A supplier to regional builders of farm equipment needs a ready-to-fly crop-spraying hexacopter. The builders add lamps, cameras and their own livery, then sell it to spraying contractors who work small fields that a tractor can't enter. One person unloads it from a pickup, fills it from a can, flies a load, changes batteries and repeats this all day. It must pack down for the road by hand, with no tools, nothing unplugged and nothing loose.

It works outdoors from 5 to 45 °C in dust, sun and its own spray, and is rinsed after use. Damaged parts are changed in the field with ordinary hexagon keys.

The contractors already own chargers and battery packs: 22.2 V, 16 Ah, 25C, 76 x 190 x 65 mm, 2 kg each, with a QS8-S socket. They also stock flat-fan nozzle bodies with a G1/8 stud 10 mm long and 110-015 tips. The aircraft must take both.

| Target | Value |
|---|---|
| Yearly volume | 2,000 |
| Spray liquid carried | 10 litres |
| Take-off mass, full | 30 kg at most |
| Full thrust | at least twice the full weight |
| Hover with a full tank | at least 8 minutes, with a fifth of the charge left |
| Spray flow at 3 bar | at least 2 L/min |
| Sprayed swath | at least 3 m |
| Span over the turning blades | 2.3 m at most |
| Height on the ground | 550 mm at most |
| Packed plan | within 1,100 x 1,000 mm |
| Hard landing, level | three times the full weight, no damage |
| Threaded points for the builder's accessories | at least ten, M4 |

---

**What ten litres does to the aircraft**

I budget 16.5 kg dry with batteries. Ten litres of water-like spray brings it to 26.5 kg, or 260 N, so each rotor hovers at 43 N. Twice the weight asks 87 N from each. A hard landing at three times the weight is 780 N, or 195 N on each of four legs.

Two of the given packs in series make 44.4 V. In parallel they would send twice the current through the board and leads. Four packs would take the aircraft to 30.5 kg, over the limit.

**Rotor size and spacing**

In a regular hexagon, neighbouring rotors stand as far apart as each stands from the centre. I put them at 702 mm and use 584 mm (23 inch) propellers, which leaves 118 mm between tips and a span of 1,404 + 584 = 1,988 mm. A 28 inch disc is 711 mm and would overlap its neighbour. A 20 inch disc needs about 15% more hover power, and the flight time then drops below 8 minutes.

I buy the drive as one pod: motor, controller, lamp and a clamp for 30 mm tube. It is rated at 118 N, which becomes the load case for the arms. An ideal disc needs 355 W at 43 N; I allow 14 A at 44.4 V, or 622 W. The estimated hover torque is 1.2 N m against 1.4 N m continuous and 3 N m peak. There is no gearbox. Two 10 x 22 x 6 mm ball bearings carry the shaft.

**Packing six arms**

Arms that fold downward fail on height. The arm plane is 415 mm up, the rotor axis is 380 mm beyond the fold, and the pod reaches 45 mm further, which puts it in the ground. Detachable arms would mean six plugs and loose parts. So the arms fold sideways at 322 mm radius, through 114.5 degrees, and each snaps into a clip on the next hinge. The pods then lie at 428 mm radius and the plan is about 935 x 860 mm.

The price is that each arm crosses its neighbour's line. The first arm has to wait half-way while the others come round.

**Locking the fold**

At 118 N the fold carries 118 x 0.38 = 45 N m. A side latch would leave this on the pivot's two ears, 41 mm apart, as a couple of 1.1 kN, and play there would let the rotor wag. Instead each hinge half carries half of a 42 x 4 mm thread and half of a tapered nose. A sleeve screws over both, and its cone squeezes them together. It slides back along the arm by hand. The 5 mm pivot only guides the folding.

Outboard is a 30 x 27 mm carbon tube. Where it leaves the hinge it sees 118 x 314 mm = 37 N m on 912 mm³, or 41 MPa. The same tube in aluminium would weigh about 119 g instead of 68 g, six times over. Glue holds it in the hinge and the pod's clamp grips the other end. A rivet in the hinge and an M3 screw in the clamp back these up and set the motor upright.

**Rooting the arms in a plastic body**

The body is an open tub of glass-filled nylon with 3 mm walls. Each arm root is an extruded aluminium square of 34.9 mm, held by two M4 bolts 37 mm apart. The outer bolt takes 118 x 600 / 37 = 1.9 kN, about half its yield load. Nylon would creep under that clamping, so tubes and spacers carry the bolt force through metal.

An open tub lets the roots lean inward under thrust. The canopy is therefore screwed to a gusseted post on every root and props them apart. The avionics tray must not become a second prop, so it floats on shoulder screws in radial slots.

**Blades that swing**

Each blade turns on a hollow 8 mm steel post, let into an aluminium hub below and a bar above. At 6,000 rpm a 40 g blade with its mass 123 mm out pulls 0.040 x 0.123 x 628² = 1.9 kN. The solid 24 x 6 mm neck sees about 14 MPa. The post shears over two sections, 71 mm² in all, at 27 MPa.

**Tank, batteries and legs**

A tank bolted to the belly would leave no place near the centre for the packs. I hang it between the legs instead, on four brackets. The packs lie on its deck, under the belly, and slide in from the rear. The filler stands ahead of the body.

The legs and skids are 17.5 mm aluminium tube with 1.5 mm wall. The legs splay 21 degrees to a 504 mm track. In the hard landing a leg bends at the socket's mouth with 195 x 120 mm = 23 N m on 277 mm³, or 84 MPa. A skid loaded at the middle of its cushion, 130 mm from the leg, sees 195 x 130 / 277 = 92 MPa. Both are far below the 240 MPa at which 6061-T6 yields.

**Getting the liquid to the crop**

A rigid spray boom would not pack with the arms. Four drop rods hang under the pods instead, at 351 and 702 mm each side of the centreline, and fold with them. A silicone link lets a rod give way when it touches the crop. Liquid runs from the sump through a strainer, a 5 L/min pump and a flow meter, then by 8 mm hoses up the legs and 6 mm hoses under the arms.

**Materials and processes at 2,000 a year**

- Six or four pieces to an aircraft mean 8,000 to 12,000 of each, so hinges, sleeves, root caps, sockets and brackets are injection moulded in PA6-GF30. They need draft and even walls, and most need side cores. The sleeve's thread is turned afterwards.
- The tank is rotationally moulded in HDPE, which allows tubes through the hollow body. It can vary by 1%, so the plates bolted to it have slots that point at its middle.
- Flat plates are laser cut. Hubs are milled, and rod ends turned.

Packs, pump, meter, nozzles, avionics, bearings and screws are bought.

**Wires**

Power and throttle leads run inside each arm, with slack at the fold. A heavy-copper board in the belly feeds the pods. The pump, meter and radar have jacketed cables with moulded plugs, and each passes the belly cover through its own grommet bore. Full thrust draws an estimated 300 A. There is no main fuse, as one that blew in flight would drop the aircraft; either battery plug isolates it.

**Assembly and service**

Arm roots go into the body first, then legs, power board, outer arms, avionics, tank with its pump, drop rods, canopy, propellers and batteries. Four bolts from below release the tank, once its hoses and cables are off. Two bolts release a blade pair.

**Check against the brief**

- Volume, 2,000: met by the processes chosen.
- Liquid, 10 litres: to be tested. I estimate 10.4 litres fillable, and 1% less each way still leaves 10.4 x 0.99³ = 10.1. The bowl's four corners are filled out by 17 mm for this, which adds about 0.3 litres; without it the smallest tanks would hold only 9.8.
- Take-off mass: met on the budget, 26.5 kg.
- Thrust: to be tested. The rating gives 6 x 118 / 260 = 2.7 times the weight. The ideal disc needs 1.6 kW at 118 N and the shaft gives about 1.9 kW, so I doubt the last part of that rating; 87 N needs only 1.0 kW.
- Hover: to be tested. 0.8 x 16 Ah / 86 A gives 8.9 minutes, if flight confirms the current.
- Flow: met, four tips at 0.59 L/min give 2.4 L/min at 3 bar. The pump is rated at 5 L/min and 3.5 bar, which leaves 0.5 bar for losses on the way.
- Swath: to be tested, as downwash decides it.
- Span: met, 1,988 mm.
- Height: met, 493 mm at the canopy.
- Packed plan: met, about 935 x 860 mm.
- Landing: to be tested. The tubes pass by calculation; the nylon sockets and tees need a drop test.
- Accessory points: met, 14.
- The contractors' packs and nozzles: met; the battery lead ends in QS8-S plugs, and each rod in a G1/8 port 14 mm deep.
- Packing by hand: met; sleeves, blades and clips need no tool and stay on the aircraft.
- Unloading by one person: to be tested. The aircraft weighs 16.5 kg with packs and 12.5 kg without, but it is wide and has no handles; a trial lift must show where to grip it, or where handles must go.
- Field repair with hexagon keys alone: missed. Lock nuts and the aerials' thin nuts need a spanner. Captive nuts must replace the loose ones, each in a pocket that keeps it from turning, and socket-head screws the studs under the pump plate, which alters several moulds. The rest suits the keys: the tapping screws have hexagon sockets, and a screw pins each pod to its tube, as a rivet there would have to be drilled out.
- Heat, dust, sun, spray and rinsing: to be tested. The plastics that stand in the sun are not yet specified in UV-stabilised grades, and must be before release. The leg sockets' screws pass through the belly, and bare holes would let water in. Each screw therefore has an O-ring round it where the socket meets the belly, and a nylon washer under its head. There is no sealant to cut when a socket is changed.

The weak spots are in the plastics. The outer hinge is estimated to reach its lasting strength at 156 N on the pod, only 1.3 times the peak. The blade's bore edge is estimated at 77 MPa at full speed, against about 90 MPa that wet, hot nylon bears once, so first blades get a spin test. A thrown blade can kill: the root and its post must grow until that edge sees 45 MPa at most, half of what it bears once. None of the changes I call for, fastenings included, is in the model below yet, and each holds up its release. The canopy's screw seats have little margin at full throttle on a hot day and are inspected after the first flights. Hinge and seats keep the arms up, so both must be thickened to bear 1.5 x 118 = 177 N per pod, the usual aircraft factor, with a larger sleeve to suit.

design.py (build123d, millimetres) builds the pieces and their assembly, and ends with product, the parts list, where each made piece names the folder of its shop programs. Its other words: bodies: what moves as one, the first standing still; joins: how the copies of a body hold; joints: a tree, each at 0 in the pose drawn; stops: copies that meet at the end of a range; order: each copy with the way it comes from, and how far; show: about six seconds of the product at work; slings: cloth or cord fast to two bodies; carries: the load of its use; yearly: how many are made in a year; spec: the ratings, loads, sizes and flows of such a product; drives: what moves each axis; tools: tool points with their payload; balances: it walks, flies, swims or balances; harnesses: wires and cables with their ends, holds and runs, cut to length. Part 1 of 4:

FILE: design.py
"""Ten-litre crop-spraying hexacopter with six folding arms."""

import math
from functools import cache
from itertools import zip_longest

from build123d import *


INCH = 25.4
X, Y, Z = Vector(1, 0, 0), Vector(0, 1, 0), Vector(0, 0, 1)
SIDES = (1, -1)
DRAFT = 1
SLOPE = math.tan(math.radians(DRAFT))
LEAD_IN = 0.5
THREAD_ANGLE, THREAD_RELIEF, RELIEF_STEP = 60, 0.1, 0.25  # a coarse thread is (diameter, pitch, depth, radial play)
THREAD_SLOPE = math.tan(math.radians(THREAD_ANGLE / 2))
M3_CLEAR, M4_CLEAR, M5_CLEAR, TAPPING_PILOT = 3.4, 4.5, 5.5, 2.4
M3_INSERT, M4_INSERT = (4, 4), (5, 6)  # outside diameter, length

# Layout. Arms count anticlockwise from +x; the filler points to -y.
ARMS = range(6)
ARM_STEP = 60
ARM_Z = 415
ROTOR_R = 702
FOLD_R = 322
FOLD_ANGLE, FOLD_STOP = 114.5, 115  # seated in the clip; pod against the next hinge
SPRAY_ARMS = (0, 3, 4, 5)
ROTOR_ANGLES = (-90, -120, -113, -60, 72, -40)  # each from its own arm

# Body, about the middle of the arm plane
FACE_R, FACE_HALF, NOTCH_R = 166, 36, 150
RIM_Z, CHINE_Z, BELLY_Z, BELLY_INSET = 28, -28, -45, 11
BODY_WALL = 3
DECK_Z, DECK_HALF, DECK_HUB, DECK_END = -18.5, 22.3, 64, 144
UNDER_Z = DECK_Z - BODY_WALL
RIB_ROOT, RIB_TIP, RIB_FIELD = 2, 1.5, 152
RIB_RINGS = (84, 121)
GRILLE_W, GRILLE_PITCH = 5, 7.5
ROOT_CAP_Z, ROOT_CAP_HALF = 21, 21
ROOT_BOLTS, NUT_WELL = (102, 139), 14
WELL_D, COVER_SCREW_R = 112, 66
CANOPY_SCREW_R, CANOPY_BOSS_Z, BOSS_D = 155, 36.8, 8.5
# The canopy props the arm roots as they lean inward, so each of its posts has a long insert, a rounded foot and two gussets that pass the root bolt
CANOPY_INSERT, BOSS_FILLET = (4, 6), 1.2
GUSSET_L, GUSSET_SPLAY, GUSSET_ROOT, GUSSET_TIP = 26, 47, 2.8, 2.2
TRAY_SCREW_R, TRAY_Z, TRAY_ARMS = 115, 27, (1, 2, 4, 5)
TIE_MOUNT_R, TIE_MOUNT_W, TIE_MOUNT_H = 75.5, 12.5, 4
END_Y = 162.3
PANEL_W, PANEL_H, PANEL_T, PANEL_SCREW_X, PANEL_WINDOW = 84, 44, 2.4, 35, (52, 30)
PANEL_SEAL, PANEL_SEAL_W, PANEL_SEAL_T, PANEL_GROOVE = (61, 39), 4, 1.5, 1
LENS_Z = 13
LENS_OUTLINE = [(-11, -11), (11, -11), (17, 11), (-17, 11)]
COVER_D, COVER_T, COVER_SEAL_W = 144, 2.5, 3.6
LEAD_D, LOOM_CABLES, GROMMET_GRIP = 7.2, {"pump": 4.8, "meter": 3.6, "radar": 3.6}, 0.3  # each cable is gripped in a bore of its own
LEAD_HOLE, LOOM_HOLE, LOOM_BORE_R, LOOM_BORES = 11, 16, 3.6, {"pump": 270, "meter": 150, "radar": 30}
BRIDGE_Y, BRIDGE_W, BRIDGE_H = 64.5, 8, 17  # the battery lead is tied to it
LEAD_Y, LEAD_PITCH = 26, 18  # the battery leads' pads
BOARD_D, BOARD_T, BOARD_Z, BOARD_HOLE = 104, 2, -36, 16
BOARD_SCREW_R, BOARD_SCREW_ANGLES, BOARD_SOCKET_R = 46, (30, 150, 210, 330), 41
TRAY_T = 3.04
TRAY_HALF = [(66, -108), (66, -88), (28, -58), (28, 50), (66, 62), (66, 108)]
# The arm roots lean inward under thrust, so the tray rides on shoulder screws in radial slots, held down by O-rings on nylon washers
TRAY_SHOULDER, TRAY_SHOULDER_L, TRAY_THREAD, TRAY_SLOT, TRAY_FLOAT = 4, 6, 4, 4.2, 2.5
TRAY_WASHER, TRAY_CORD = (12, 4.3, 1), 2.5

# Canopy, from its rim. A facet is a dome (height at the middle and at FACE_R) inside half an outline.
GASKET_T, GASKET_GAP, GASKET_W = 3, 2, 4.5
SEALING_WASHER = (7, 3.2, 0.5)
CANOPY_Z = RIM_Z + GASKET_GAP
CANOPY_WALL, CANOPY_SEAT = 2.2, 9.6
CANOPY_DOME = (26, 9)
CANOPY_SKIRT = [(0, 0), (5, 0.3), (25, 16), (60, 18)]
FACET_Z, FACET_SLOPE = 25, 0.8
CANOPY_FACETS = [
    ((40, 6), [(108, -45), (110, 36), (92, 50), (56, 140)]),
    ((44, 11), [(56, -122), (96, -100), (114, -60), (114, -20), (76, 8)]),
    ((48, 14), [(32, -178), (60, -110), (73, -30), (71, 47), (58, 110), (32, 178)]),
]

# Arm; hinge sizes run from the pivot's radius
STUB, STUB_CORNER, STUB_WALL, STUB_FROM, STUB_END = 1.375 * INCH, 11, 2, 85, 2
STUB_PLAY = 0.2
WINDOW_PLAY = (3.8, 1)  # across and up, behind the collar
STUB_LAND, STUB_LAND_W = 4.9, 9  # thicker strips in the bore take the screws
# A root bolt clamps metal only: a tube through the cap and the stub's upper wall, the lower wall, and a spacer in the deck
CRUSH_TUBE, DECK_SPACER, ROOT_WASHER = (7, 4.3, 33.5), (7, 4.3, 4), (12, 4.3, 1)  # outside, bore, length
COLLAR_D, COLLAR_L, COLLAR_RIBS = 54, 13, 40
COLLAR_LIP = 1.4  # seals on the drafted wall round the window
TUBE_D, TUBE_BORE, TUBE_FROM = 30, 27, 9
RIVET_D, RIVET_HOLE, RIVET_HEAD, RIVET_SEAT = 3.2, 3.3, 6.4, 17.7  # a rivet in the hinge and a screw in the pod's clamp hold the tube and set the motor upright
HINGE_RIVET_X = 33  # under the sleeve
SOCKET, SOCKET_FROM = 41, -60
PIVOT_Y, PIVOT_D, BUSH_D, BUSH_FLANGE, BUSH_FLANGE_T = -27, 5, 7, 9, 1
KNUCKLE_BUSH, PIVOT_THREAD = (6, PIVOT_D + 0.05, 7), 8  # outside, bore, length
FLANGE_FROM, FLANGE_TO, FLANGE_Y = -5, 5, 22.5
EAR_IN, EAR_OUT, EAR_EDGE, FAN_DEPTH = 17, 24, 8.5, 2.5
KNUCKLE_HALF, PIVOT_HALF = EAR_IN - 0.2, EAR_OUT + BUSH_FLANGE_T
EAR_OUTLINE = [(EAR_EDGE, PIVOT_Y - EAR_EDGE), (EAR_EDGE, -22), (FLANGE_TO, -13), (FLANGE_TO, 0), (FLANGE_FROM, 0), (FLANGE_FROM, -5), (-14, -13), (-21.5, PIVOT_Y - EAR_EDGE)]
EAR_FANS = [[(-17.5, -33), (-7, -33), (-7, -29), (-16.4, -28.4)], [(-15.8, -26.6), (-7, -27.2), (-6.2, -23.8), (-13, -18.4)],
            [(-12.2, -16.6), (-5.2, -22.2), (-3.2, -20.8), (-7.8, -11)], [(-5.4, -10), (-1.4, -20.2), (0.2, -20.2), (-0.8, -9)], [(1, -9), (2, -20.4), (4.8, -21.6), (3, -9)]]
LADDER = [(1, 6.6, 2), (8, 12, 3), (13.4, 16.4, 5.5)]  # pockets in the flange: from, to, depth
TOP_SCREWS, SIDE_SCREWS, SCREW_PAD = (-46, -20), (-50, -24), 0.5
PLUG_X, PLUG_HOLE, PLUG_D = -33, 10, 14
WIRE_BORE = 27
LOCK_THREAD = THREAD_D, THREAD_PITCH, *_ = 42, 4, 1.4, 0.25
THREAD_FROM, THREAD_TO, RELIEF_TO, LOCK_PHASE = 12, 28, 36, 13.5
CONE_D, NOSE_D, NOSE_TO = 39, 37, 46
SHANK_D, SHANK_TO, JOINT_GAP = 34, 66, 0.1
KNUCKLE_R, LEAF_T, LEAF_TO, LEAVES = 6, 4.4, 11.6, 5
TAKE_UP = 3  # how much further the sleeve can go to seat its cone
SLEEVE_FROM = THREAD_FROM + TAKE_UP
SLEEVE_D, SLEEVE_TO, SLEEVE_GRIP, SLEEVE_RIBS, SLEEVE_TRAVEL = 50, 62, 40, 30, 36
FLUTE_GROUPS, FLUTES = 6, 6
CLIP_Y, CLIP_REACH, CLIP_T, CLIP_SWING = 32, 50.5, 9, FOLD_ANGLE + 30
CLIP_LUG, CLIP_FORK, CLIP_HEAD, CLIP_WAIST, CLIP_MOUTH, CLIP_JAW = 8, 15.5, 12.5, 12.5, 27, 19
KNUCKLE_T, KNUCKLE_SCREW_Z, KNUCKLE_FIN_Z = 2.5, 20, 2.8
HOSE_TIES = (240, 465, 535)  # beyond the last tie the hose hangs clear of the clip

# Drive pod and propeller, about the rotor axis in the arm plane
POD_D, POD_HALF, POD_FOOT, POD_NOSE = 78, 14, -22, 45.5
POD_CLAMP_D, POD_CLAMP_FROM, POD_SEAT = 36, -90, -42
POD_SCREWS, POD_SCREW_Y, POD_LUG, TUBE_SCREW_X, TUBE_SCREW_Z = (-84, -75), 20.5, 7, -66, 20
BELL_D, BELL_FROM, BELL_TOP, MAGNETS = 70, 19, 46, 28
STATOR_D, STATOR_Z, STATOR_H, STATOR_TEETH, CARRIER_D = 62, 21.5, 18, 24, 28
BEARING, BEARING_Z = (10, 22, 6), (14, 34)  # 6900-2RS
HUB_T, HUB_W, HUB_D, HUB_PILOT = 9, 16, 28, 8
HUB_SCREW_R, HUB_SCREW_ANGLES = 10, (60, 120, 240, 300)
BLADE_PIVOT, BLADE_ROOT_D, BLADE_ROOT_T, WASHER_T = 26, 24, 8, 1.6
BLADE_SHANK, BLADE_SHANK_T = 10, 6  # the root runs on solid at its full width, thinner than its washer seats so that it moulds without voids
BLADE_SEAT_D, BLADE_SEAT_FILLET = 15, 0.9
BLADE_RISE = 0.7  # the foil stands above the root's middle, so that its pull offsets the bending of its thrust
POST_D, POST_L, POST_SEAT = 8, 17, 3  # a hollow post, let into hub and bar, takes each blade's pull in double shear
WAVES, WAVE_BORE, WAVE_D, WAVE_T, WAVE_GAP, WAVE_PRESS = 2, 8.6, 16, 0.3, 0.6, 0.1
BLADE_Z = BELL_TOP + HUB_T + WASHER_T + BLADE_ROOT_T / 2
BAR_Z, BAR_T, BAR_W, BAR_WAIST = BLADE_Z + BLADE_ROOT_T / 2 + WASHER_T + WAVE_GAP, 4.5, 16, 10
POST_Z = BELL_TOP + HUB_T - POST_SEAT
BAR_SEAT = POST_Z + POST_L - BAR_Z
BLADE_SWING = (116, 147)  # toward the trailing edge, up to a hub screw; toward the leading edge, up to the bar
BLADE_EDGE, BLADE_CROWN = 0.8, 0.08  # for draft, each edge bulges by this share of its height
BLADE_ROWS = [  # from the pivot: station, leading edge, trailing edge, thickness, pitch angle; 23 x 8.8 inch
    (20, 12.4, -13.5, 6, 4), (32, 14, -19, 5.8, 15), (55, 20, -27, 4.3, 21), (85, 22, -29, 4.1, 18),
    (130, 20, -25, 3.6, 13), (180, 16, -20, 2.9, 10), (225, 12, -15, 2.3, 8), (252, 8, -12, 1.9, 7), (266, 2, -9, 1.5, 7)]
BLADE_NECK_EDGES = (4.6, 2.6, 1.2)  # height of the edges in the first rows

# Landing gear; lengths along a leg run up from the skid's axis
LEG_D, LEG_WALL, LEG_SPLAY, LEG_Y = 11 / 16 * INCH, 1.5, 21, 62
SKID_X, SKID_L = 252, 574
CUSHION_D, CUSHION_BORE, CUSHION_L = 30, 16, 190
SKID_Z = CUSHION_D / 2
LEG_TOP = (ARM_Z + BELLY_Z - SKID_Z) / math.cos(math.radians(LEG_SPLAY))
SOCKET_X = SKID_X - LEG_TOP * math.sin(math.radians(LEG_SPLAY))
LEG_FROM, LEG_L = 12, 360
CLAMP_D, CLAMP_BORE, CLAMP_SLIT, CLAMP_LUG_X, CLAMP_LUG_HALF = 23, LEG_D + 0.2, 1.8, 16, 4.8
CROSS_HALF = 12
TEE_L, TEE_H, TEE_LUG = 38, 44, 37
FOOT_T = 4
SOCKET_L, SOCKET_LUG, SOCKET_BOLT = 46, 39, 20
SOCKET_SCREWS = [(-31, 14), (-31, -14), (-12, 20), (-12, -20)]
# Each socket screw is sealed by an O-ring (bore, cord) in a recess (depth, diameter) against the belly, and by a nylon washer under its head
SOCKET_O_RING, SOCKET_RECESS, SOCKET_WASHER = (5, 1.5), (1.2, 8.2), (9, 4.3, 0.8)
SOCKET_PLATE = [(-38, -19), (-8, -28), (15, -11), (15.5, 0), (15, 11), (-8, 28), (-38, 19), (-38.5, 0)]
BRACKET_AT, BRACKET_HALF, BRACKET_LUGS = 244, 9, (-10, 10)
TANK_BOLT_X, TANK_WASHER = 146, (15, 5.3, 2)

# Tank, in the product's frame. A facet is (azimuth, elevation, a point on it), mirrored in x.
TANK_WALL, TANK_ROUND = 3, 8
TANK_THINNING = (0.3, 0.05, 0.3, 0.2, 0.25)  # bowl, deck, nose, sump, rear pad
TANK_FLOOR, LEDGE_Z, CHINE, TANK_DECK, PLATE_Z, SHOULDER_Z, NOSE_Z, SUMP_Z = 108, 220, 184, 250, 255, 272, 258, 94
FILLER_THREAD = FILLER_D, FILLER_PITCH, *_ = 90, 5, 2, 0.5
OUTLET_THREAD = OUTLET_D, OUTLET_PITCH, *_ = 45, 4, 1.6, 0.35
NECK_PHASE, NECK_TURNS = -0.5, 3
CAP_LEAD = 2.5  # a plain, flared mouth centres each cap before its thread starts
FILLER_Y, FILLER_TOP = -221, 286
OUTLET_Y, OUTLET_END = -88, 78
INSERT_HOLE = 8.5
TANK_SCATTER = 0.01  # of any moulded size; holes and slots allow for it
PILLAR_D, PILLAR_HOLE, PILLAR_Z = 28, 8, 163  # a tube moulded through the ledge at each leg
SHOULDER_INSERTS = [(x, y) for x in (107, -107) for y in (74, -78)]
CHIN, CHIN_INSERTS = (-90, -51, (0, FILLER_Y - 57, 232)), (22, (75, 105, 150))  # x, and down the slope
REAR_PAD, REAR_FACE, REAR_INSERT_X = (90, 18, (0, 153, 232)), (90, 0, (0, 160, 200)), 36
TROUGH_X, TROUGH_Y, TROUGH_DEPTH = (20, 62), (-62, 54), 9
FILLER_MOUTH, OUTLET_MOUTH = 78, 31
STRAINER_D, STRAINER_RIM, STRAINER_SEAT, STRAINER_GRIP = 30, 37, 0.8, 0.8
TANK_HULLS = [
    [(0, 90, (0, 0, LEDGE_Z)), (0, 0, (161, 0, 0)), (-48, 0, (161, -115, 0)), (-90, 0, (0, -180, 0)), (55, 0, (161, 111, 0)), REAR_FACE,
     (0, -52, (161, 0, CHINE)), (-48, -47, (161, -115, CHINE)), (-90, -36, (0, -180, CHINE)), (55, -54, (161, 111, CHINE)), (90, -42, (0, 160, CHINE)), (0, -90, (0, 0, TANK_FLOOR))],
    [(0, 90, (0, 0, TANK_DECK)), (0, 20, (128, 0, LEDGE_Z)), (-48, 18, (161, -78, LEDGE_Z)), (-90, 40, (0, -168, LEDGE_Z)), (55, 18, (161, 75, LEDGE_Z)), (90, 18, (0, 150, LEDGE_Z)), (0, -90, (0, 0, 200))],
    [(0, 90, (0, 0, NOSE_Z)), (-4, 0, (57, FILLER_Y, 0)), (-45, 0, (41, FILLER_Y - 41, 0)), (-90, 0, (0, FILLER_Y - 57, 0)), (90, 50, (0, -126, TANK_DECK)), (90, 0, (0, -100, 0)),
     CHIN, (0, -38, (26, 0, TANK_FLOOR)), (0, -90, (0, 0, SUMP_Z + 2))],
    [(0, 90, (0, 0, 130)), (0, -25, (32, 0, SUMP_Z)), (-90, -25, (0, OUTLET_Y - 34, SUMP_Z)), (90, -35, (0, OUTLET_Y + 32, SUMP_Z)), (0, -90, (0, 0, SUMP_Z))],
    [(0, 90, (0, 0, 247)), (35, 12, (54, 154, LEDGE_Z)), REAR_PAD, (-90, 0, (0, 120, 0)), (0, -90, (0, 0, 208))],
]
TANK_SHOULDERS = [  # on the +x side
    [(90, 24, (0, -24, LEDGE_Z)), (-48, 14, (161, -84, LEDGE_Z)), (-90, 14, (0, -130, LEDGE_Z))],
    [(-90, 24, (0, 24, LEDGE_Z)), (55, 14, (161, 81, LEDGE_Z)), (90, 14, (0, 122, LEDGE_Z))],
]
SHOULDER_FACETS = [(0, 90, (0, 0, SHOULDER_Z)), (0, 12, (136, 0, LEDGE_Z)), (180, 14, (84, 0, TANK_DECK)), (0, -90, (0, 0, 203))]
PLATE_W, PLATE_L, SHEET = 160, 226, 1.9
PLATE_SCREWS = [(x, y) for x in (45, -45) for y in (104, -104)]
BATTERY = (76, 190, 65)  # 6S 16 Ah
BATTERY_Z = PLATE_Z + SHEET
PACK_SOCKET, PACK_PLUG, PACK_PITCH = (0, BATTERY[1] / 2 + 12, 40), (28, 22, 14), 14
STRAP_W, STRAP_T, STRAP_Y = 20, 1.5, 50
CAP_D, CAP_H, CAP_WALL, CAP_LOBES, CAP_RELIEF = 96, 23, 3, 12, 6.3
SEAL_T, SEAL_GAP, SEAL_GRIP = 3, 2.5, 0.5
CAP_Z = FILLER_TOP + SEAL_GAP
VENT_BOSS, VENT_SEAT, VENT_THREAD, VENT_PITCH = 19, 7, 12, 1.5
TETHER_W, TETHER_T, TETHER_BAND, TETHER_SLOT = 14, 2, 9, (22, 4)
TETHER_EAR, TETHER_SCREW = TETHER_W / 2, (0, -FILLER_D / 2 - 7, NOSE_Z + 4.5 - CAP_Z)
PORT_THREAD, PORT_PITCH = 13.16, 1.337  # G1/4
OUTLET_Z, OUTLET_BOSS, OUTLET_SKIRT, OUTLET_RELIEF = OUTLET_END - SEAL_GAP, 9, 15.5, 5

# Spray system
PUMP_SHEET = 2.66
PUMP_PLATE_Z = TANK_FLOOR - PUMP_SHEET
PUMP_PLATE = [(-48, -46), (48, -46), (92, 30), (92, 84), (132, 96), (132, 120), (104, 120), (80, 96), (-40, 96), (-62, 140), (-102, 140), (-102, 20)]
PUMP_PLATE_SCREWS = [(x, y) for x in (40, -40) for y in (-34, 56)]
PUMP_FEET = [(x, y) for x in (31, -31) for y in (6, 50)]
PUMP_DROP, PUMP_PORT = 30, (42, -24)
METER_AT, METER_HALF, METER_DROP, METER_SCREW_X = (-82, 56), 30, 22, 14
METER_H = METER_DROP + 9
TEE_AT, TEE_ARM, PORT_DEPTH = (METER_AT[0], 128), 21, 17
LINK_HOSE = TEE_AT[1] - TEE_ARM - METER_AT[1] - METER_HALF + 2 * PORT_DEPTH
LOOM_TIE, EDGE_TIE = (123, 108), (10, 89)
RADAR_AT, RADAR = (68, 62), (42, 56, 16)
PUMP_SOCKET, METER_SOCKET, RADAR_SOCKET = (0, 81, -PUMP_DROP - 10), (0, -6, -METER_H - 2), (-8, RADAR[1] / 2 + 2, -9)  # M12, M8, M8
WYE_AT, WYE_D, WYE_L, WYE_PITCH = 278, 14, 38, 12
MOUNT_D, MOUNT_T, MOUNT_SCREW_R = 34, 3, 13
SPIGOT_D, SPIGOT_L, LINK_D, LINK_L = 10, 13, 18, 32
HEAD_D, HEAD_L, HEAD_PORT, HEAD_SEAT, HEAD_FLAT, HEAD_BORE = 17, 28, 8, 12, 7.5, 6
ROD_D, ROD_WALL, ROD_L = 0.5 * INCH, 2, 102
ROD_FOOT = 14  # from the rod's end to the face that the nozzle seals on
NOZZLE_THREAD, NOZZLE_PITCH, NOZZLE_STUD = 9.73, 0.907, 10  # G1/8
LINK_Z = POD_FOOT - MOUNT_T
HEAD_Z = LINK_Z - LINK_L
ROD_Z = HEAD_Z - HEAD_L + HEAD_SEAT
NOZZLE_Z, NOZZLE_BODY, NOZZLE_CAP, FITTING_L = ROD_Z - ROD_L - ROD_FOOT, 34, 14, 17

# Avionics: size, place on the tray
TRAY_TOP, DAMPER_W, DAMPER_T, DAMPER_AT = TRAY_Z + TRAY_T, 12, 6, (16, 28)
CONTROLLER = (48, 72, 22)
GNSS_D, GNSS_H, GNSS_AT = 52, 15, (0, -82)
REGULATOR, REGULATOR_AT = (34, 36, 14), (29, 86)
RECEIVER, RECEIVER_AT = (36, 40, 13), (-28, 84)
CAMERA_PORT = (8, RECEIVER[1] / 2, 7)
AERIAL_AT, AERIAL_L, AERIAL_STUD, AERIAL_PORT = (135, 33), 70, 6, (12, 10, RECEIVER[2])
CONTROLLER_PORTS = {  # pins, and x and y from -1 to 1 over the case
    "pod 1": (2, 1, 0), "pod 2": (2, 1, 0.7), "pod 3": (2, -1, 0.7), "pod 4": (2, -1, 0), "pod 5": (2, -1, -0.7), "pod 6": (2, 1, -0.7),
    "meter": (3, -0.2, -1), "pump": (2, 0.15, -1), "radar": (4, 0.55, -1), "supply": (6, 0.5, 1), "radio": (5, -0.5, 1), "satellite": (4, -0.6, -1), "lamp": (3, 0, 1)}


# Features that many pieces share

def turned_by(point, angle):
    c, s = math.cos(math.radians(angle)), math.sin(math.radians(angle))
    return (point[0] * c - point[1] * s, point[0] * s + point[1] * c)


def polar(r, angle):
    return turned_by((r, 0), angle)


def both_sides(half):
    return half + [(-x, y) for x, y in reversed(half)]


def rectangle(x0, x1, y0, y1):
    return [(x0, y0), (x1, y0), (x1, y1), (x0, y1)]


def inset(points, by):
    """An anticlockwise outline, moved inward."""
    moved = []
    for before, here, after in zip(points[-1:] + points[:-1], points, points[1:] + points[:1]):
        a, b = (Z.cross(Vector(q) - Vector(p)).normalized() for p, q in ((before, here), (here, after)))
        corner = Vector(here) + (a + b) * (by / (1 + a.dot(b)))
        moved.append((corner.X, corner.Y))
    return moved


def prism(points, levels, plane=Plane.XY):
    """A drafted prism on an outline; levels are (height, inset)."""
    rows = [[plane.from_local_coords((x, y, z)) for x, y in inset(points, by)] for z, by in levels]
    sides = [[low[k - 1], low[k], high[k], high[k - 1]] for low, high in zip(rows, rows[1:]) for k in range(len(points))]
    return Solid(Shell([Face(Wire.make_polygon(corners)) for corners in [rows[0], *sides, rows[-1]]])).fix()


def block(x0, x1, y0, y1, z0, z1):
    return Solid.make_box(x1 - x0, y1 - y0, z1 - z0, Plane((x0, y0, z0)))


def rod(start, way, length, d, d_end=None):
    plane = Plane(Vector(start), z_dir=way)
    return Solid.make_cone(d / 2, d_end / 2, length, plane) if d_end else Solid.make_cylinder(d / 2, length, plane)


def boss(tip, way, length, d):
    """A drafted post, from its tip toward its root."""
    return rod(tip, way, length, d, d + 2 * length * SLOPE)


def lead_in(mouth, way, d):
    return rod(mouth, way, LEAD_IN, d + 2 * LEAD_IN, d)


def rib(a, b, root_z, tip_z, root=RIB_ROOT, tip=RIB_TIP):
    run = Vector(b) - Vector(a)
    return prism(rectangle(0, run.length, -root / 2, root / 2), [(root_z, 0), (tip_z, (root - tip) / 2)], Plane(Vector(a), x_dir=run, z_dir=Z))


def around(shapes, count, axis=Axis.Z):
    return [shape.rotate(axis, 360 * k / count) for k in range(count) for shape in shapes]


def cut(shapes):
    add(shapes, mode=Mode.SUBTRACT)


def turn(profile, axis=Axis.Z, mode=Mode.ADD):
    """Revolves (radius, z) about Z, or (x, radius) about X."""
    with BuildSketch(Plane.XZ) as section:
        Polygon(*profile, align=None)
    revolve(section.sketch.faces(), axis, mode=mode)


def ring(outside, bore, z0, z1, mode=Mode.ADD):
    turn(rectangle(bore / 2, outside / 2, z0, z1), mode=mode)


def thread_flat(thread):
    """Width of the groove at its root."""
    _, pitch, depth, _ = thread
    return round(pitch / 2 - depth * THREAD_SLOPE, 1)


def thread_grooves(thread, phase, low, high, female=False):
    """A right-hand groove about Z that covers low to high. The male one passes +x at the height phase, the female one half a pitch on."""
    d, pitch, depth, play = thread
    root, way = (d / 2 + play, -1) if female else (d / 2 - depth, 1)
    reach, flat = depth + 0.3, thread_flat(thread) / 2
    mouth = flat + reach * THREAD_SLOPE
    section = [(root + way * reach, 0, -mouth), (root + way * reach, 0, mouth), (root, 0, flat), (root, 0, -flat)]
    groove = Solid.sweep(Face(Wire.make_polygon(section)), Wire([Edge.make_helix(pitch, pitch, d / 2)]), is_frenet=True)
    phase += female * pitch / 2
    return [groove.translate((0, 0, phase + k * pitch)) for k in range(math.floor((low - phase) / pitch - 0.45), math.ceil((high - phase) / pitch + 0.45))]


def relief_d(thread):
    d, _, _, play = thread
    return d + 2 * (play + THREAD_RELIEF)


def nut_bore(thread, mouth, end, relief, threaded):
    """Profile of a nut's bore from its relief to its mouth: as turned, or as moulded with draft and stock."""
    d, _, depth, play = thread
    minor, groove = d / 2 + play - depth, relief_d(thread) / 2
    return [(groove, relief), (groove, end), (minor, end), (minor, mouth)] if threaded else [(minor - 0.5, relief), (minor - 0.2, mouth)]


def rounded_square(x, size, corner):
    with BuildSketch(Plane.YZ.offset(x)) as section:
        RectangleRounded(size, size, corner)
    return section.sketch.face()


# Body and covers

def body_outline():
    points = []
    for k in ARMS:
        points += [turned_by((FACE_R, side * FACE_HALF), ARM_STEP * k) for side in (-1, 1)]
        if k % 3 != 1:
            points.append(polar(NOTCH_R, ARM_STEP * (k + 0.5)))
    return points


def deck_outline(reach, half, hub, end=None):
    """The raised floor: a strip under each arm, and the two end bays."""
    quarter = [(reach, half), (hub, half), *(turned_by(p, ARM_STEP) for p in ((hub, -half), (reach, -half), (reach, half)))]
    if end:
        quarter.append(turned_by(((end - half / 2) / math.sin(math.radians(ARM_STEP)), half), ARM_STEP))
    return both_sides([(x, -y) for x, y in reversed(quarter)] + quarter)


@cache
def body_skin():
    return prism(body_outline(), [(BELLY_Z, BELLY_INSET), (CHINE_Z, 1), (RIM_Z, 0)])


def body_room():
    return prism(body_outline(), [(BELLY_Z + BODY_WALL, BELLY_INSET + 1.7), (CHINE_Z + 1, BODY_WALL + 1), (RIM_Z + 1, BODY_WALL)])


def arm_cradle():
    """Two cheeks, a stop and a land for one stub. It is open above, under a bolted cap, as side cores run only square to the mould"""
    inside, top = (STUB + STUB_PLAY) / 2, STUB / 2 - LEAD_IN
    cheeks = [prism(rectangle(STUB_FROM - BODY_WALL, FACE_R - 2, *sorted((side * inside, side * (DECK_HALF - 0.4)))), [(DECK_Z - 1, 0), (top, 0.6)]) for side in SIDES]
    stop = prism(rectangle(STUB_FROM - BODY_WALL, STUB_FROM, -inside - 2, inside + 2), [(DECK_Z - 1, 0), (-STUB / 2 + 3, 0.6 * (4 - STUB / 2 - DECK_Z) / (top + 1 - DECK_Z))])
    return [*cheeks, stop, block(STUB_FROM - 1, FACE_R - 6, -5, 5, DECK_Z - 1, -STUB / 2)]


def arm_window(k, length=7):
    """The opening for stub k, drawn along x or y."""
    out = Vector(polar(1, ARM_STEP * k))
    with BuildSketch(Plane(out * (FACE_R - 2.5), x_dir=Z.cross(out), z_dir=out)) as window:
        RectangleRounded(*[STUB + play for play in WINDOW_PLAY], STUB_CORNER)
    way = out if k % 3 == 0 else Y * math.copysign(1, out.Y)
    return Solid.extrude(window.sketch.face().translate(way * (-2.5 / way.dot(out))), way * length)


@cache
def make_body():
    depth = UNDER_Z - BELLY_Z
    bay = DECK_HALF - BODY_WALL
    with BuildPart() as room:
        add(body_room())
        cut(prism(deck_outline(FACE_R + 14, DECK_HALF, DECK_HUB, DECK_END), [(BELLY_Z, -0.4), (DECK_Z, 0)]))
        cut(around(arm_cradle(), 6))
    with BuildPart() as bays:
        add(prism(deck_outline(RIB_FIELD, bay, DECK_HUB - 2), [(BELLY_Z - 1, -0.4), (UNDER_Z, 0)]))
        ribs = [rib((WELL_D / 2, 0), (RIB_FIELD + 2, 0), UNDER_Z + 1, BELLY_Z - 2)]
        ribs += [rib((r, -bay - 2), (r, bay + 2), UNDER_Z + 1, BELLY_Z - 2) for r in RIB_RINGS + ROOT_BOLTS]
        ribs += [boss((r, 0, BELLY_Z - 2), Z, depth + 3, NUT_WELL + 3) for r in ROOT_BOLTS]
        ribs.append(boss((COVER_SCREW_R, 0, BELLY_Z - 2), Z, depth + 3, 6.4))
        cut(around(ribs, 6))
        edge = [turned_by((r, bay + 1), ARM_STEP) for r in (WELL_D / 2 - 5, *RIB_RINGS, *ROOT_BOLTS, RIB_FIELD + 3)]
        webs = [rib((side * edge[0][0], edge[0][1]), (side * edge[-1][0], edge[-1][1]), UNDER_Z + 1, BELLY_Z - 2, 2.8, 2.3) for side in SIDES]
        webs += [rib((-x, y), (x, y), UNDER_Z + 1, BELLY_Z - 2) for x, y in edge[1:-1]]
        webs.append(rib((0, WELL_D / 2), (0, DECK_END), UNDER_Z + 1, BELLY_Z - 2))
        cut(around(webs, 2))
        cut(boss((0, 0, BELLY_Z - 2), Z, depth + 3, WELL_D + 5))
    with BuildPart() as body:
        add(body_skin())
        cut(room.part)
        cut(bays.part)
        # Seats for the front panel and the lamp lens
        front, rear = Plane.XZ.offset(END_Y), Plane((0, END_Y, LENS_Z), x_dir=-X, z_dir=Y)
        add([prism(rectangle(-PANEL_W / 2, PANEL_W / 2, -PANEL_H / 2, PANEL_H / 2), [(-2, 0), (0, 0)], front), prism(LENS_OUTLINE, [(-2, 0), (0, 0)], rear)])
        w, h = PANEL_WINDOW
        cut([prism(rectangle(-w / 2, w / 2, -h / 2, h / 2), [(-6, 0.1), (0, 0)], front), prism(LENS_OUTLINE, [(-6, 2.6), (0, 2.5)], rear)])
        cut([rod((side * PANEL_SCREW_X, -END_Y, 0), Y, 6, M3_INSERT[0]) for side in SIDES])
        # Arm windows, bolt holes, the well for the power board
        cut([arm_window(k) for k in ARMS])
        holes = [rod((r, 0, UNDER_Z - 1), Z, 50, DECK_SPACER[0] - 0.04) for r in ROOT_BOLTS]
        holes += [rod((r, 0, UNDER_Z), -Z, depth, NUT_WELL - 0.5, NUT_WELL) for r in ROOT_BOLTS]
        holes.append(rod((COVER_SCREW_R, 0, BELLY_Z), Z, depth - 2, TAPPING_PILOT + 0.1, TAPPING_PILOT - 0.3))
        cut(around(holes, 6))
        cut(boss((0, 0, BELLY_Z), Z, depth + BODY_WALL + 1, WELL_D))
        cut(around([rod((SOCKET_X + x, side * LEG_Y + y, BELLY_Z), Z, BODY_WALL, M4_CLEAR) for side in SIDES for x, y in SOCKET_SCREWS], 2))
        cut([rod((side * AERIAL_AT[0], AERIAL_AT[1], BELLY_Z), Z, BODY_WALL, AERIAL_STUD + 0.4) for side in SIDES])
        # Grilles core the chine under the arms and at both ends
        slot = lambda x, i: prism(rectangle(x, x + 8, i * GRILLE_PITCH - GRILLE_W / 2, i * GRILLE_PITCH + GRILLE_W / 2), [(BELLY_Z - 1, 0), (UNDER_Z, 0.3)])
        cut(around([slot(RIB_FIELD + 2.5, i) for i in range(-2, 3)], 6))
        fins = [prism(rectangle(i * GRILLE_PITCH - 1.2, i * GRILLE_PITCH + 1.2, END_Y - 13, END_Y - 2.2), [(BELLY_Z + 2, 0.3), (CHINE_Z + 1, 0)]) for i in range(-4, 5)]
        add([fin.cut(room.part) for fin in around(fins, 2)])
    return body.part


def dome(apex, edge, wall):
    radius = (FACE_R ** 2 + (apex - edge) ** 2) / (2 * (apex - edge))
    return Solid.make_sphere(radius - wall, Plane((0, 0, apex - radius), x_dir=-Z, z_dir=X))


@cache
def canopy_skin(wall=0.0):
    lean = wall * math.hypot(1, FACET_SLOPE)
    with BuildPart() as skin:
        add(dome(*CANOPY_DOME, wall).intersect(rod((0, 0, -4), Z, 60, 2 * FACE_R + 16)))
        for heights, half in CANOPY_FACETS:
            flanks = prism(both_sides(half), [(z, (z - FACET_Z) * FACET_SLOPE + lean) for z in (2, heights[0] + 1)])
            add(dome(*heights, wall).intersect(flanks))
        skirt = [(z - 0.35 * wall, by + (lean - 0.25 * wall if z > 5 else wall)) for z, by in CANOPY_SKIRT]
        add(prism(body_outline(), skirt), mode=Mode.INTERSECT)
    return skin.part


def make_canopy():
    foot = CANOPY_BOSS_Z - CANOPY_Z
    with BuildPart() as canopy:
        add(canopy_skin())
        cut(canopy_skin(CANOPY_WALL))
        add(around([rod((CANOPY_SCREW_R, 0, foot), Z, 3.4, 9, 11)], 6))
        cut(around([boss((CANOPY_SCREW_R, 0, CANOPY_SEAT), Z, 8, SEALING_WASHER[0] + 0.3), rod((CANOPY_SCREW_R, 0, 0), Z, 12, M3_CLEAR)], 6))
    return canopy.part


def make_canopy_gasket():
    with BuildPart() as gasket:
        with BuildSketch():
            Polygon(*inset(body_outline(), 0.2), align=None)
            Polygon(*inset(body_outline(), GASKET_W), align=None, mode=Mode.SUBTRACT)
        extrude(amount=GASKET_T)
    return gasket.part


def panel_frame(play=0):
    w, h = PANEL_SEAL
    with BuildSketch() as frame:
        RectangleRounded(w + 2 * play, h + 2 * play, 3)
        RectangleRounded(w - 2 * (PANEL_SEAL_W + play), h - 2 * (PANEL_SEAL_W + play), 1, mode=Mode.SUBTRACT)
    return frame.sketch.face()


def make_front_panel():
    with BuildPart() as panel:
        with BuildSketch():
            RectangleRounded(PANEL_W, PANEL_H, 4)
        extrude(amount=PANEL_T)
        chamfer(panel.edges().group_by(Axis.Z)[-1], 1)
        add(boss((0, 0, -7), Z, 7, 17.4))  # camera seat
        cut([rod((0, 0, 0), -Z, 7, 14.2, 14.4), rod((0, 0, 0), Z, PANEL_T, 8, 11)])
        extrude(panel_frame(0.1), PANEL_GROOVE, Z, mode=Mode.SUBTRACT)
        with Locations(*[(side * PANEL_SCREW_X, 0) for side in SIDES]):
            Hole(M3_CLEAR / 2)
    return panel.part


def make_panel_gasket():
    with BuildPart() as gasket:
        extrude(panel_frame(), PANEL_SEAL_T, Z)
    return gasket.part


def make_lamp_lens():
    with BuildPart() as lens:
        add(prism(LENS_OUTLINE, [(0, 0), (2, 1.2)]))
        add(prism(LENS_OUTLINE, [(-1.2, 2.7), (0, 2.6)]))
    return lens.part


def bridge_window():
    return prism(rectangle(-BRIDGE_W / 2 - 0.5, BRIDGE_W / 2 + 0.5, BRIDGE_Y - 2.8, BRIDGE_Y + 2.8), [(0, 0), (-BRIDGE_H, 0.2)])


def make_belly_cover():
    post = BOARD_Z - BELLY_Z
    with BuildPart() as cover:
        turn([(0, 0), (0, -COVER_T), (COVER_D / 2 - 1, -COVER_T), (COVER_D / 2, 0.8 - COVER_T), (COVER_D / 2, 0)])
        turn([(WELL_D / 2 - 2, 0), (WELL_D / 2 - 0.2, 0), (WELL_D / 2 - 0.6, 2.5), (WELL_D / 2 - 1.8, 2.5)])
        add([boss((*polar(BOARD_SCREW_R, a), post), -Z, post, 6.4) for a in BOARD_SCREW_ANGLES])
        cut([rod((*polar(BOARD_SCREW_R, a), post), -Z, post, TAPPING_PILOT) for a in BOARD_SCREW_ANGLES])
        with PolarLocations(COVER_SCREW_R, 6):
            Hole(M3_CLEAR / 2)
        add(prism(rectangle(-BRIDGE_W / 2, BRIDGE_W / 2, BRIDGE_Y - 5.2, BRIDGE_Y + 5.2), [(-COVER_T, 0), (-COVER_T - BRIDGE_H, 0.2)]))
        cut(bridge_window())
        ring(WELL_D + 2 * COVER_SEAL_W + 0.2, WELL_D - 0.4, -PANEL_GROOVE, 0, Mode.SUBTRACT)
        Hole(LOOM_HOLE / 2)
        with Locations(*[(side * LEAD_PITCH / 2, LEAD_Y) for side in SIDES]):
            Hole(LEAD_HOLE / 2)
    return cover.part


def make_belly_gasket():
    with BuildPart() as gasket:
        ring(WELL_D + 2 * COVER_SEAL_W, WELL_D - 0.2, 0, PANEL_SEAL_T)
    return gasket.part


def make_power_board():
    with BuildPart() as board:
        with BuildSketch():
            Circle(BOARD_D / 2)
            Circle(BOARD_HOLE / 2, mode=Mode.SUBTRACT)
            with Locations(*[polar(BOARD_SCREW_R, a) for a in BOARD_SCREW_ANGLES]):
                Circle(1.6, mode=Mode.SUBTRACT)
        extrude(amount=BOARD_T)
    return board.part


def make_avionics_tray():
    with BuildPart() as tray:
        with BuildSketch() as flat:
            Polygon(*both_sides(TRAY_HALF), align=None)
            fillet(flat.vertices(), 5)
            with Locations(*[Rot(0, 0, ARM_STEP * k) * Pos(TRAY_SCREW_R, 0) for k in TRAY_ARMS]):
                SlotCenterToCenter(2 * TRAY_FLOAT, TRAY_SLOT, mode=Mode.SUBTRACT)
        extrude(amount=TRAY_T)
    return tray.part


# Arms

def stub_holes():
    """(radius from the aircraft's centre, outward normal, diameter) of each hole in one wall."""
    holes = [(r, way, d) for r in ROOT_BOLTS for way, d in ((Z, CRUSH_TUBE[0] + 0.1), (-Z, M4_CLEAR))]
    holes += [(FOLD_R + PLUG_X, Z * side, PLUG_HOLE) for side in SIDES]
    return holes + [(FOLD_R + x, way, 3) for x, way in hinge_screws()]


def hinge_screws():
    return [(x, way * side) for way, places in ((Z, TOP_SCREWS), (Y, SIDE_SCREWS)) for side in SIDES for x in places]


def stub_section():
    with BuildSketch() as bore:
        RectangleRounded(STUB - 2 * STUB_WALL, STUB - 2 * STUB_WALL, STUB_CORNER - STUB_WALL)
        with PolarLocations(STUB / 2, 4):
            Rectangle(2 * STUB_LAND, STUB_LAND_W, mode=Mode.SUBTRACT)
    with BuildSketch() as section:
        RectangleRounded(STUB, STUB, STUB_CORNER)
        add(bore.sketch, mode=Mode.SUBTRACT)
    return section.sketch.face()


def make_stub_arm():
    with BuildPart() as stub:
        extrude(Plane.YZ.offset(STUB_FROM) * stub_section(), FOLD_R + STUB_END - STUB_FROM, X)
        cut([rod((r, 0, 0), way, STUB, d) for r, way, d in stub_holes()])
    return stub.part


def make_root_cap():
    start, end = STUB_FROM + 2, FACE_R - 5
    with BuildPart() as cap:
        add(prism(rectangle(start, end, -ROOT_CAP_HALF, ROOT_CAP_HALF), [(STUB / 2, 0), (ROOT_CAP_Z, 0.05)]))
        add([rib((start + 2, side * (STUB / 2 - 0.6)), (end - 2, side * (STUB / 2 - 0.6)), STUB / 2, STUB / 2 - 3) for side in SIDES])
        posts = (CANOPY_SCREW_R, CANOPY_BOSS_Z, CANOPY_INSERT), (TRAY_SCREW_R, TRAY_Z, M3_INSERT)
        add([boss((r, 0, top), -Z, top - ROOT_CAP_Z, BOSS_D) for r, top, _ in posts])
        fillet(cap.edges().filter_by(GeomType.CIRCLE).group_by(Axis.Z)[0].sort_by(Axis.X)[-1], BOSS_FILLET)
        foot, high = Vector(CANOPY_SCREW_R, 0), CANOPY_BOSS_Z - ROOT_CAP_Z
        for side in SIDES:
            way = Vector(polar(1, 180 + side * GUSSET_SPLAY))
            toe = foot + way * GUSSET_L
            gusset = rib(foot, toe + way, ROOT_CAP_Z, CANOPY_BOSS_Z, GUSSET_ROOT, GUSSET_TIP)
            add(gusset.split(Plane(toe + Z * ROOT_CAP_Z, z_dir=Z * (GUSSET_L - BOSS_D / 2 - 0.5) + way * high), Keep.BOTTOM))
        for r, top, (d, length) in posts:
            cut([rod((r, 0, top), -Z, length, d), rod((r, 0, top - length), -Z, top - length - ROOT_CAP_Z + 1, d - 0.2, d - 0.6)])
        with Locations(*[(r, 0, ROOT_CAP_Z) for r in ROOT_BOLTS]):
            Hole(CRUSH_TUBE[0] / 2 + 0.1)
        cut([lead_in((r, 0, ROOT_CAP_Z), -Z, CRUSH_TUBE[0] + 0.2) for r in ROOT_BOLTS])
    return cap.part


def make_root_collar():
    r = COLLAR_D / 2
    with BuildPart() as collar:
        turn([(0, r - 4), (0, r - 2.2), (-COLLAR_LIP, r - 1), (-COLLAR_LIP, r - 0.5), (0, r - 0.4), (0, r), (COLLAR_L - 2, r), (COLLAR_L, r - 2), (COLLAR_L, 0), (COLLAR_L - 4, 0), (COLLAR_L - 4, r - 4.2)], Axis.X)
        cut(around([block(2, COLLAR_L, -0.9, 0.9, r - 0.9, r + 1)], COLLAR_RIBS, Axis.X))
        extrude(rounded_square(0, STUB - 0.8, STUB_CORNER - 0.4), COLLAR_L, mode=Mode.SUBTRACT)
    return collar.part


@cache
def threaded_nose():
    """Thread and cone that the two hinge halves make up together."""
    r = THREAD_D / 2
    with BuildPart() as nose:
        turn([(0, FLANGE_TO - 1), (CONE_D / 2, FLANGE_TO - 1), (CONE_D / 2, THREAD_FROM - 1), (r, THREAD_FROM), (r, THREAD_TO), (CONE_D / 2, THREAD_TO + 1), (NOSE_D / 2, NOSE_TO), (0, NOSE_TO)])
        for groove in thread_grooves(LOCK_THREAD, LOCK_PHASE, THREAD_FROM, THREAD_TO):
            cut(groove)
    return nose.part.solid().rotate(Axis.Y, 90)


def stub_seat():
    """The inner half's room: drafted, with a straight land under each row of screws, and the wire way."""
    fit, corner = STUB + STUB_PLAY, STUB_CORNER + STUB_PLAY / 2
    with BuildPart() as room:
        loft([rounded_square(STUB_END, fit + 0.2, corner + 0.1), rounded_square(SOCKET_FROM, fit + 1.4, corner + 0.7)], ruled=True)
        cut(around([prism([(SOCKET_FROM + 2, fit / 2), (STUB_END, fit / 2), (STUB_END, fit), (SOCKET_FROM, fit), (SOCKET_FROM, fit / 2 + 0.8)], [(-2.5, 0), (2.5, 0)])], 4, Axis.X))
        add(rod((STUB_END, 0, 0), X, FLANGE_TO - STUB_END, WIRE_BORE + 2, WIRE_BORE + 1))
    return room.part


def tube_seat():
    """The outer half's room: drafted, with six straight lands that centre the tube in its glue, and the wire way."""
    fit = TUBE_D / 2 + 0.05
    with BuildPart() as room:
        turn([(0, 0), (0, WIRE_BORE / 2 - 0.1), (TUBE_FROM, WIRE_BORE / 2), (TUBE_FROM, fit + 0.03), (SHANK_TO, fit + 0.56), (SHANK_TO, 0)], Axis.X)
        cut(around([prism([(TUBE_FROM, fit - 0.02), (SHANK_TO - 2, fit - 0.02), (SHANK_TO, fit + 1), (TUBE_FROM, fit + 1)], [(-1, 0), (1, 0)])], 6, Axis.X))
    return room.part


def ear_gap():
    """The drafted gap between the inner half's ears."""
    return prism([(-36, -EAR_IN - 0.26), (-SOCKET / 2, -EAR_IN - 0.08), (-SOCKET / 2, EAR_IN + 0.08), (-36, EAR_IN + 0.26)], [(-25, 0), (EAR_EDGE + 1, 0)], Plane.YZ)

@cache
def make_inner_hinge():
    half, corner = SOCKET / 2, STUB_CORNER + (SOCKET - STUB) / 2
    with BuildPart() as hinge:
        add(threaded_nose())
        split(bisect_by=Plane.XZ.offset(-JOINT_GAP / 2), keep=Keep.BOTTOM)
        cut(rod((0, 0, 0), X, NOSE_TO, SHANK_D + JOINT_GAP))
        extrude(rounded_square(SOCKET_FROM, SOCKET, corner), FLANGE_TO - 0.6 - SOCKET_FROM)
        extrude(rounded_square(SOCKET_FROM, SOCKET + 1.6, corner + 0.8), 3)
        add(prism(rectangle(FLANGE_FROM, FLANGE_TO, -EAR_OUT, EAR_OUT), [(-FLANGE_Y, 0.25), (0, 0)], Plane.XZ))
        add(prism(rectangle(STUB_END, FLANGE_TO, -EAR_IN - 2, EAR_IN + 2), [(0, 0), (half, 0.25)], Plane.XZ))
        with BuildSketch(Plane.XY.offset(EAR_IN), Plane.XY.offset(-EAR_OUT)) as ears:
            Polygon(*EAR_OUTLINE, align=None)
            fillet(ears.vertices().group_by(Axis.Y)[0].sort_by(Axis.X)[-1], EAR_EDGE - 1)
            fillet(ears.vertices().sort_by(Axis.X)[0], 4)
        extrude(amount=EAR_OUT - EAR_IN)
        cut(ear_gap())
        add([rod(X * x + way * (half + SCREW_PAD), -way, 1.5, 7.5, 9.5) for x, way in hinge_screws()])
        # Fan pockets in the ears, a slot across the flange, ladder pockets in its side
        pockets = [prism(fan, [(EAR_OUT - FAN_DEPTH, 0.1), (EAR_OUT, 0)]) for fan in EAR_FANS]
        pockets.append(prism(rectangle(FLANGE_FROM + 2, FLANGE_TO - 2, -7.4, 10.4), [(EAR_OUT - 3.6, 0.1), (EAR_OUT, 0)]))
        pockets += [prism(rectangle(FLANGE_FROM + 2, FLANGE_TO - 2, low, high), [(-FLANGE_Y, 0), (deep - FLANGE_Y, 0.1)], Plane.XZ) for low, high, deep in LADDER]
        cut(pockets + [pocket.mirror(Plane.XY) for pocket in pockets])
        cut(stub_seat())
        cut([rod(X * x, way, SOCKET, M3_CLEAR) for x, way in hinge_screws()])
        cut([rod((PLUG_X, 0, -SOCKET), Z, 2 * SOCKET, PLUG_HOLE), rod((0, PIVOT_Y, -SOCKET), Z, 2 * SOCKET, BUSH_D)])
        cut([lead_in((0, PIVOT_Y, side * EAR_OUT), Z * -side, BUSH_D) for side in SIDES])
        cut([rod((0, FLANGE_Y, side * KNUCKLE_SCREW_Z), -Y, 10.5, TAPPING_PILOT + 0.1, TAPPING_PILOT - 0.15) for side in SIDES])
    return hinge.part


@cache
def make_outer_hinge():
    face, lug, pivot = FLANGE_TO + JOINT_GAP, KNUCKLE_HALF, Vector(0, PIVOT_Y)
    with BuildPart() as leaf:
        with BuildSketch():
            Polygon(pivot, (4, PIVOT_Y - 4.4), (LEAF_TO - 0.3, PIVOT_Y + 3), (LEAF_TO, -8), (face, -8), (face, PIVOT_Y + KNUCKLE_R + 0.2), pivot + polar(KNUCKLE_R, 96), align=None)
            with Locations(pivot):
                Circle(KNUCKLE_R)
        extrude(amount=LEAF_T, both=True)
        add(prism(rectangle(-20, 20, -LEAF_T / 2, LEAF_T / 2), [(-PIVOT_Y - 20, -0.2), (20 - PIVOT_Y, 0.2)], Plane.XZ), mode=Mode.INTERSECT)
    with BuildPart() as hinge:
        add(threaded_nose())
        split(bisect_by=Plane.XZ.offset(JOINT_GAP / 2))
        split(bisect_by=Plane.YZ.offset(face))
        turn([(face, 0), (face, SHANK_D / 2), (SHANK_TO - 1, SHANK_D / 2), (SHANK_TO, SHANK_D / 2 - 0.3), (SHANK_TO, 0)], Axis.X)
        with Locations(*[(0, 0, (lug - LEAF_T / 2) * (2 * k / (LEAVES - 1) - 1)) for k in range(LEAVES)]):
            add(leaf.part)
        with BuildSketch(Plane(pivot)):  # the barrel between the leaves
            Circle(PIVOT_D)
            Polygon((0, 0), polar(PIVOT_D, -25), (face + 2, 3.5), (face + 2.4, -PIVOT_Y - 8), (face, -PIVOT_Y - 8), (face, PIVOT_D + 0.2), polar(PIVOT_D, 96), align=None)
        extrude(amount=lug - 1, both=True)
        cut([tube_seat(), rod(pivot - Z * EAR_OUT, Z, 2 * EAR_OUT, PIVOT_D + 0.3)])
        cut([rod(pivot + Z * (side * (lug - KNUCKLE_BUSH[2])), Z * side, lug, KNUCKLE_BUSH[0] - 0.04) for side in SIDES])
        cut([rod((HINGE_RIVET_X, 0, 0), -Y, RIVET_SEAT, RIVET_HOLE), boss((HINGE_RIVET_X, -RIVET_SEAT, 0), -Y, 4, RIVET_HEAD + 1)])
    return hinge.part


def make_lock_sleeve(threaded=True):
    r, bore = SLEEVE_D / 2, SHANK_D / 2 + 0.2
    cone = lambda x: (CONE_D + (NOSE_D - CONE_D) * (x - THREAD_TO - 1) / (NOSE_TO - THREAD_TO - 1)) / 2
    with BuildPart() as sleeve:
        turn([(SLEEVE_FROM, THREAD_D / 2 + LEAD_IN), (SLEEVE_FROM, r), (SLEEVE_GRIP, r - 0.8), (NOSE_TO + 1, 22), (NOSE_TO + 5, 20.8), (SLEEVE_TO - 1, 20.4), (SLEEVE_TO, 19.6),
              (SLEEVE_TO, bore), (NOSE_TO + TAKE_UP + 2, bore + 0.2), (NOSE_TO + TAKE_UP, cone(NOSE_TO + TAKE_UP)), (RELIEF_TO, cone(RELIEF_TO)),
              *[(x, radius) for radius, x in nut_bore(LOCK_THREAD, SLEEVE_FROM, THREAD_TO, RELIEF_TO, threaded)]], Axis.X)
        for groove in thread_grooves(LOCK_THREAD, LOCK_PHASE, SLEEVE_FROM, THREAD_TO, True) * threaded:  # turned, as no mould here unscrews
            cut(groove.rotate(Axis.Y, 90))
        flute = prism(rectangle(r - 1.3, r + 1, -0.8, 0.8), [(SLEEVE_FROM + 3, 0), (NOSE_TO, -0.4)], Plane.YZ)
        knurl = prism(rectangle(20.1, 22, -0.8, 0.8), [(NOSE_TO + 7, 0), (SLEEVE_TO, -0.2)], Plane.YZ)
        places = around([flute], FLUTE_GROUPS * (FLUTES + 1), Axis.X)
        cut([flute for k, flute in enumerate(places) if k % (FLUTES + 1)] + around([knurl], SLEEVE_RIBS, Axis.X))
    return sleeve.part


def make_pivot_bush():
    """Knurled outside and set hot, so that it leaves no hoop stress in the ear."""
    r, bore, length = BUSH_D / 2 + 0.04, PIVOT_D / 2 + 0.05, EAR_OUT - EAR_IN
    with BuildPart() as bush:
        turn([(bore, -BUSH_FLANGE_T), (BUSH_FLANGE / 2, -BUSH_FLANGE_T), (BUSH_FLANGE / 2, 0), (r, 0), (r, length - 0.6), (r - 0.25, length), (bore, length)])
    return bush.part


def make_hinge_plug():
    r = PLUG_HOLE / 2 + 0.2
    with BuildPart() as plug:
        turn([(0, 0), (r - 2.2, 0), (r - 2, -5), (r - 0.6, -5), (r + 0.3, -4), (r, -3), (r, 0), (PLUG_D / 2, 0), (PLUG_D / 2, 1), (PLUG_D / 2 - 0.8, 1.8), (0, 1.8)])
    return plug.part


def make_clip_knuckle():
    back, half = FLANGE_Y - CLIP_Y, CLIP_T / 2 - 0.5
    with BuildPart() as fin:
        with BuildSketch():
            Ellipse(half + 0.3, half + 0.8)
            Polygon(*both_sides([(half + 1.8, back + 1), (half + 0.3, -6), (half + 0.3, 0)]), align=None)
            Circle(half - 1, mode=Mode.SUBTRACT)
            Polygon(*rectangle(1 - half, half - 1, back, 0), align=None, mode=Mode.SUBTRACT)
        extrude(amount=2, both=True)
        add(prism(rectangle(-8, 8, -1, 1), [(-half - 1, 0.2), (-back, 0)], Plane.XZ), mode=Mode.INTERSECT)
    with BuildPart() as knuckle:
        with BuildSketch(Plane.XZ.offset(-back)):
            RectangleRounded(12, 2 * EAR_OUT - 1, 2)
            with Locations(*[(0, side * KNUCKLE_SCREW_Z) for side in SIDES]):
                Circle(M3_CLEAR / 2, mode=Mode.SUBTRACT)
        extrude(amount=-KNUCKLE_T)
        with BuildSketch():
            Circle(half)
            Polygon(*both_sides([(half + 0.2, back + 1), (half, 0)]), align=None)
            Circle(1.6, mode=Mode.SUBTRACT)
        extrude(amount=CLIP_LUG, both=True)
        cut(prism(rectangle(-1.8, 1.8, 2.4 - CLIP_LUG, CLIP_LUG - 2.4), [(4, 0.1), (-back, 0)], Plane.XZ))
        with Locations(*[(0, 0, side * KNUCKLE_FIN_Z) for side in SIDES]):
            add(fin.part)
    return knuckle.part


def make_arm_clip():
    half, jaw = CLIP_T / 2, (CLIP_REACH, 0)
    mouth = math.sqrt((TUBE_D / 2) ** 2 - (CLIP_MOUTH / 2) ** 2)
    both = lambda upper: [(x, -z) for x, z in upper] + upper[::-1]
    with BuildPart() as clip:
        with BuildSketch(Plane.XZ):
            Polygon(*both([(0, CLIP_FORK), (7, CLIP_FORK), (17, CLIP_WAIST), (25, CLIP_WAIST), (CLIP_REACH - 6, CLIP_JAW - 1.2)]), align=None)
            with Locations(jaw):
                Circle(CLIP_JAW)
            Polygon(*rectangle(CLIP_REACH, CLIP_REACH + 15, -CLIP_JAW + 1, CLIP_JAW - 1), align=None)
            with Locations(jaw):
                Circle(TUBE_D / 2 + 0.1, mode=Mode.SUBTRACT)
            Polygon(*both([(CLIP_REACH, CLIP_MOUTH / 2), (CLIP_REACH + mouth + 1.5, CLIP_MOUTH / 2), (CLIP_REACH + 22, CLIP_JAW)]), align=None, mode=Mode.SUBTRACT)
        extrude(amount=half, both=True)
        Cylinder(half, 2 * CLIP_FORK)
        cut([block(-half, half + 0.6, -half, half, -CLIP_LUG, CLIP_LUG), rod((0, 0, -CLIP_FORK), Z, 2 * CLIP_FORK, 3.2), boss((0, 0, CLIP_HEAD), Z, 4, 5.8)])
        cut(prism([polar(3.25, 60 * k) for k in range(6)], [(-CLIP_FORK, -0.05), (-CLIP_HEAD, 0)]))
        # A web of rings and spokes on both faces
        with BuildSketch(Plane.XZ.offset(half - 3), Plane.XZ.offset(-half)):
            Polygon(*both([(6.8, CLIP_FORK - 2), (17, CLIP_WAIST - 1.8), (25, CLIP_WAIST - 1.8), (CLIP_REACH - 8, CLIP_JAW - 3.8)]), align=None)
            with Locations(jaw):
                Circle(TUBE_D / 2 + 2.5, mode=Mode.SUBTRACT)
            for radius in (22.5, 29):
                SlotArc(Edge.make_circle(radius, Plane(jaw), 130, 230), 1.4, mode=Mode.SUBTRACT)
            with Locations((14, 0)):
                Rectangle(1.4, 2 * CLIP_JAW, mode=Mode.SUBTRACT)
            with Locations((25, 5.6), (25, 0), (25, -5.6)):
                Rectangle(CLIP_REACH, 1.4, mode=Mode.SUBTRACT)
        extrude(amount=3, mode=Mode.SUBTRACT)
    return clip.part


def make_arm_tube():
    with BuildPart() as tube:
        turn(rectangle(FOLD_R + TUBE_FROM, ROTOR_R + POD_SEAT, TUBE_BORE / 2, TUBE_D / 2), Axis.X)
        cut([rod((FOLD_R + HINGE_RIVET_X, 0, 0), -Y, TUBE_D, RIVET_HOLE), rod((ROTOR_R + TUBE_SCREW_X, 0, 0), Z, TUBE_D, 3.2)])
    return tube.part
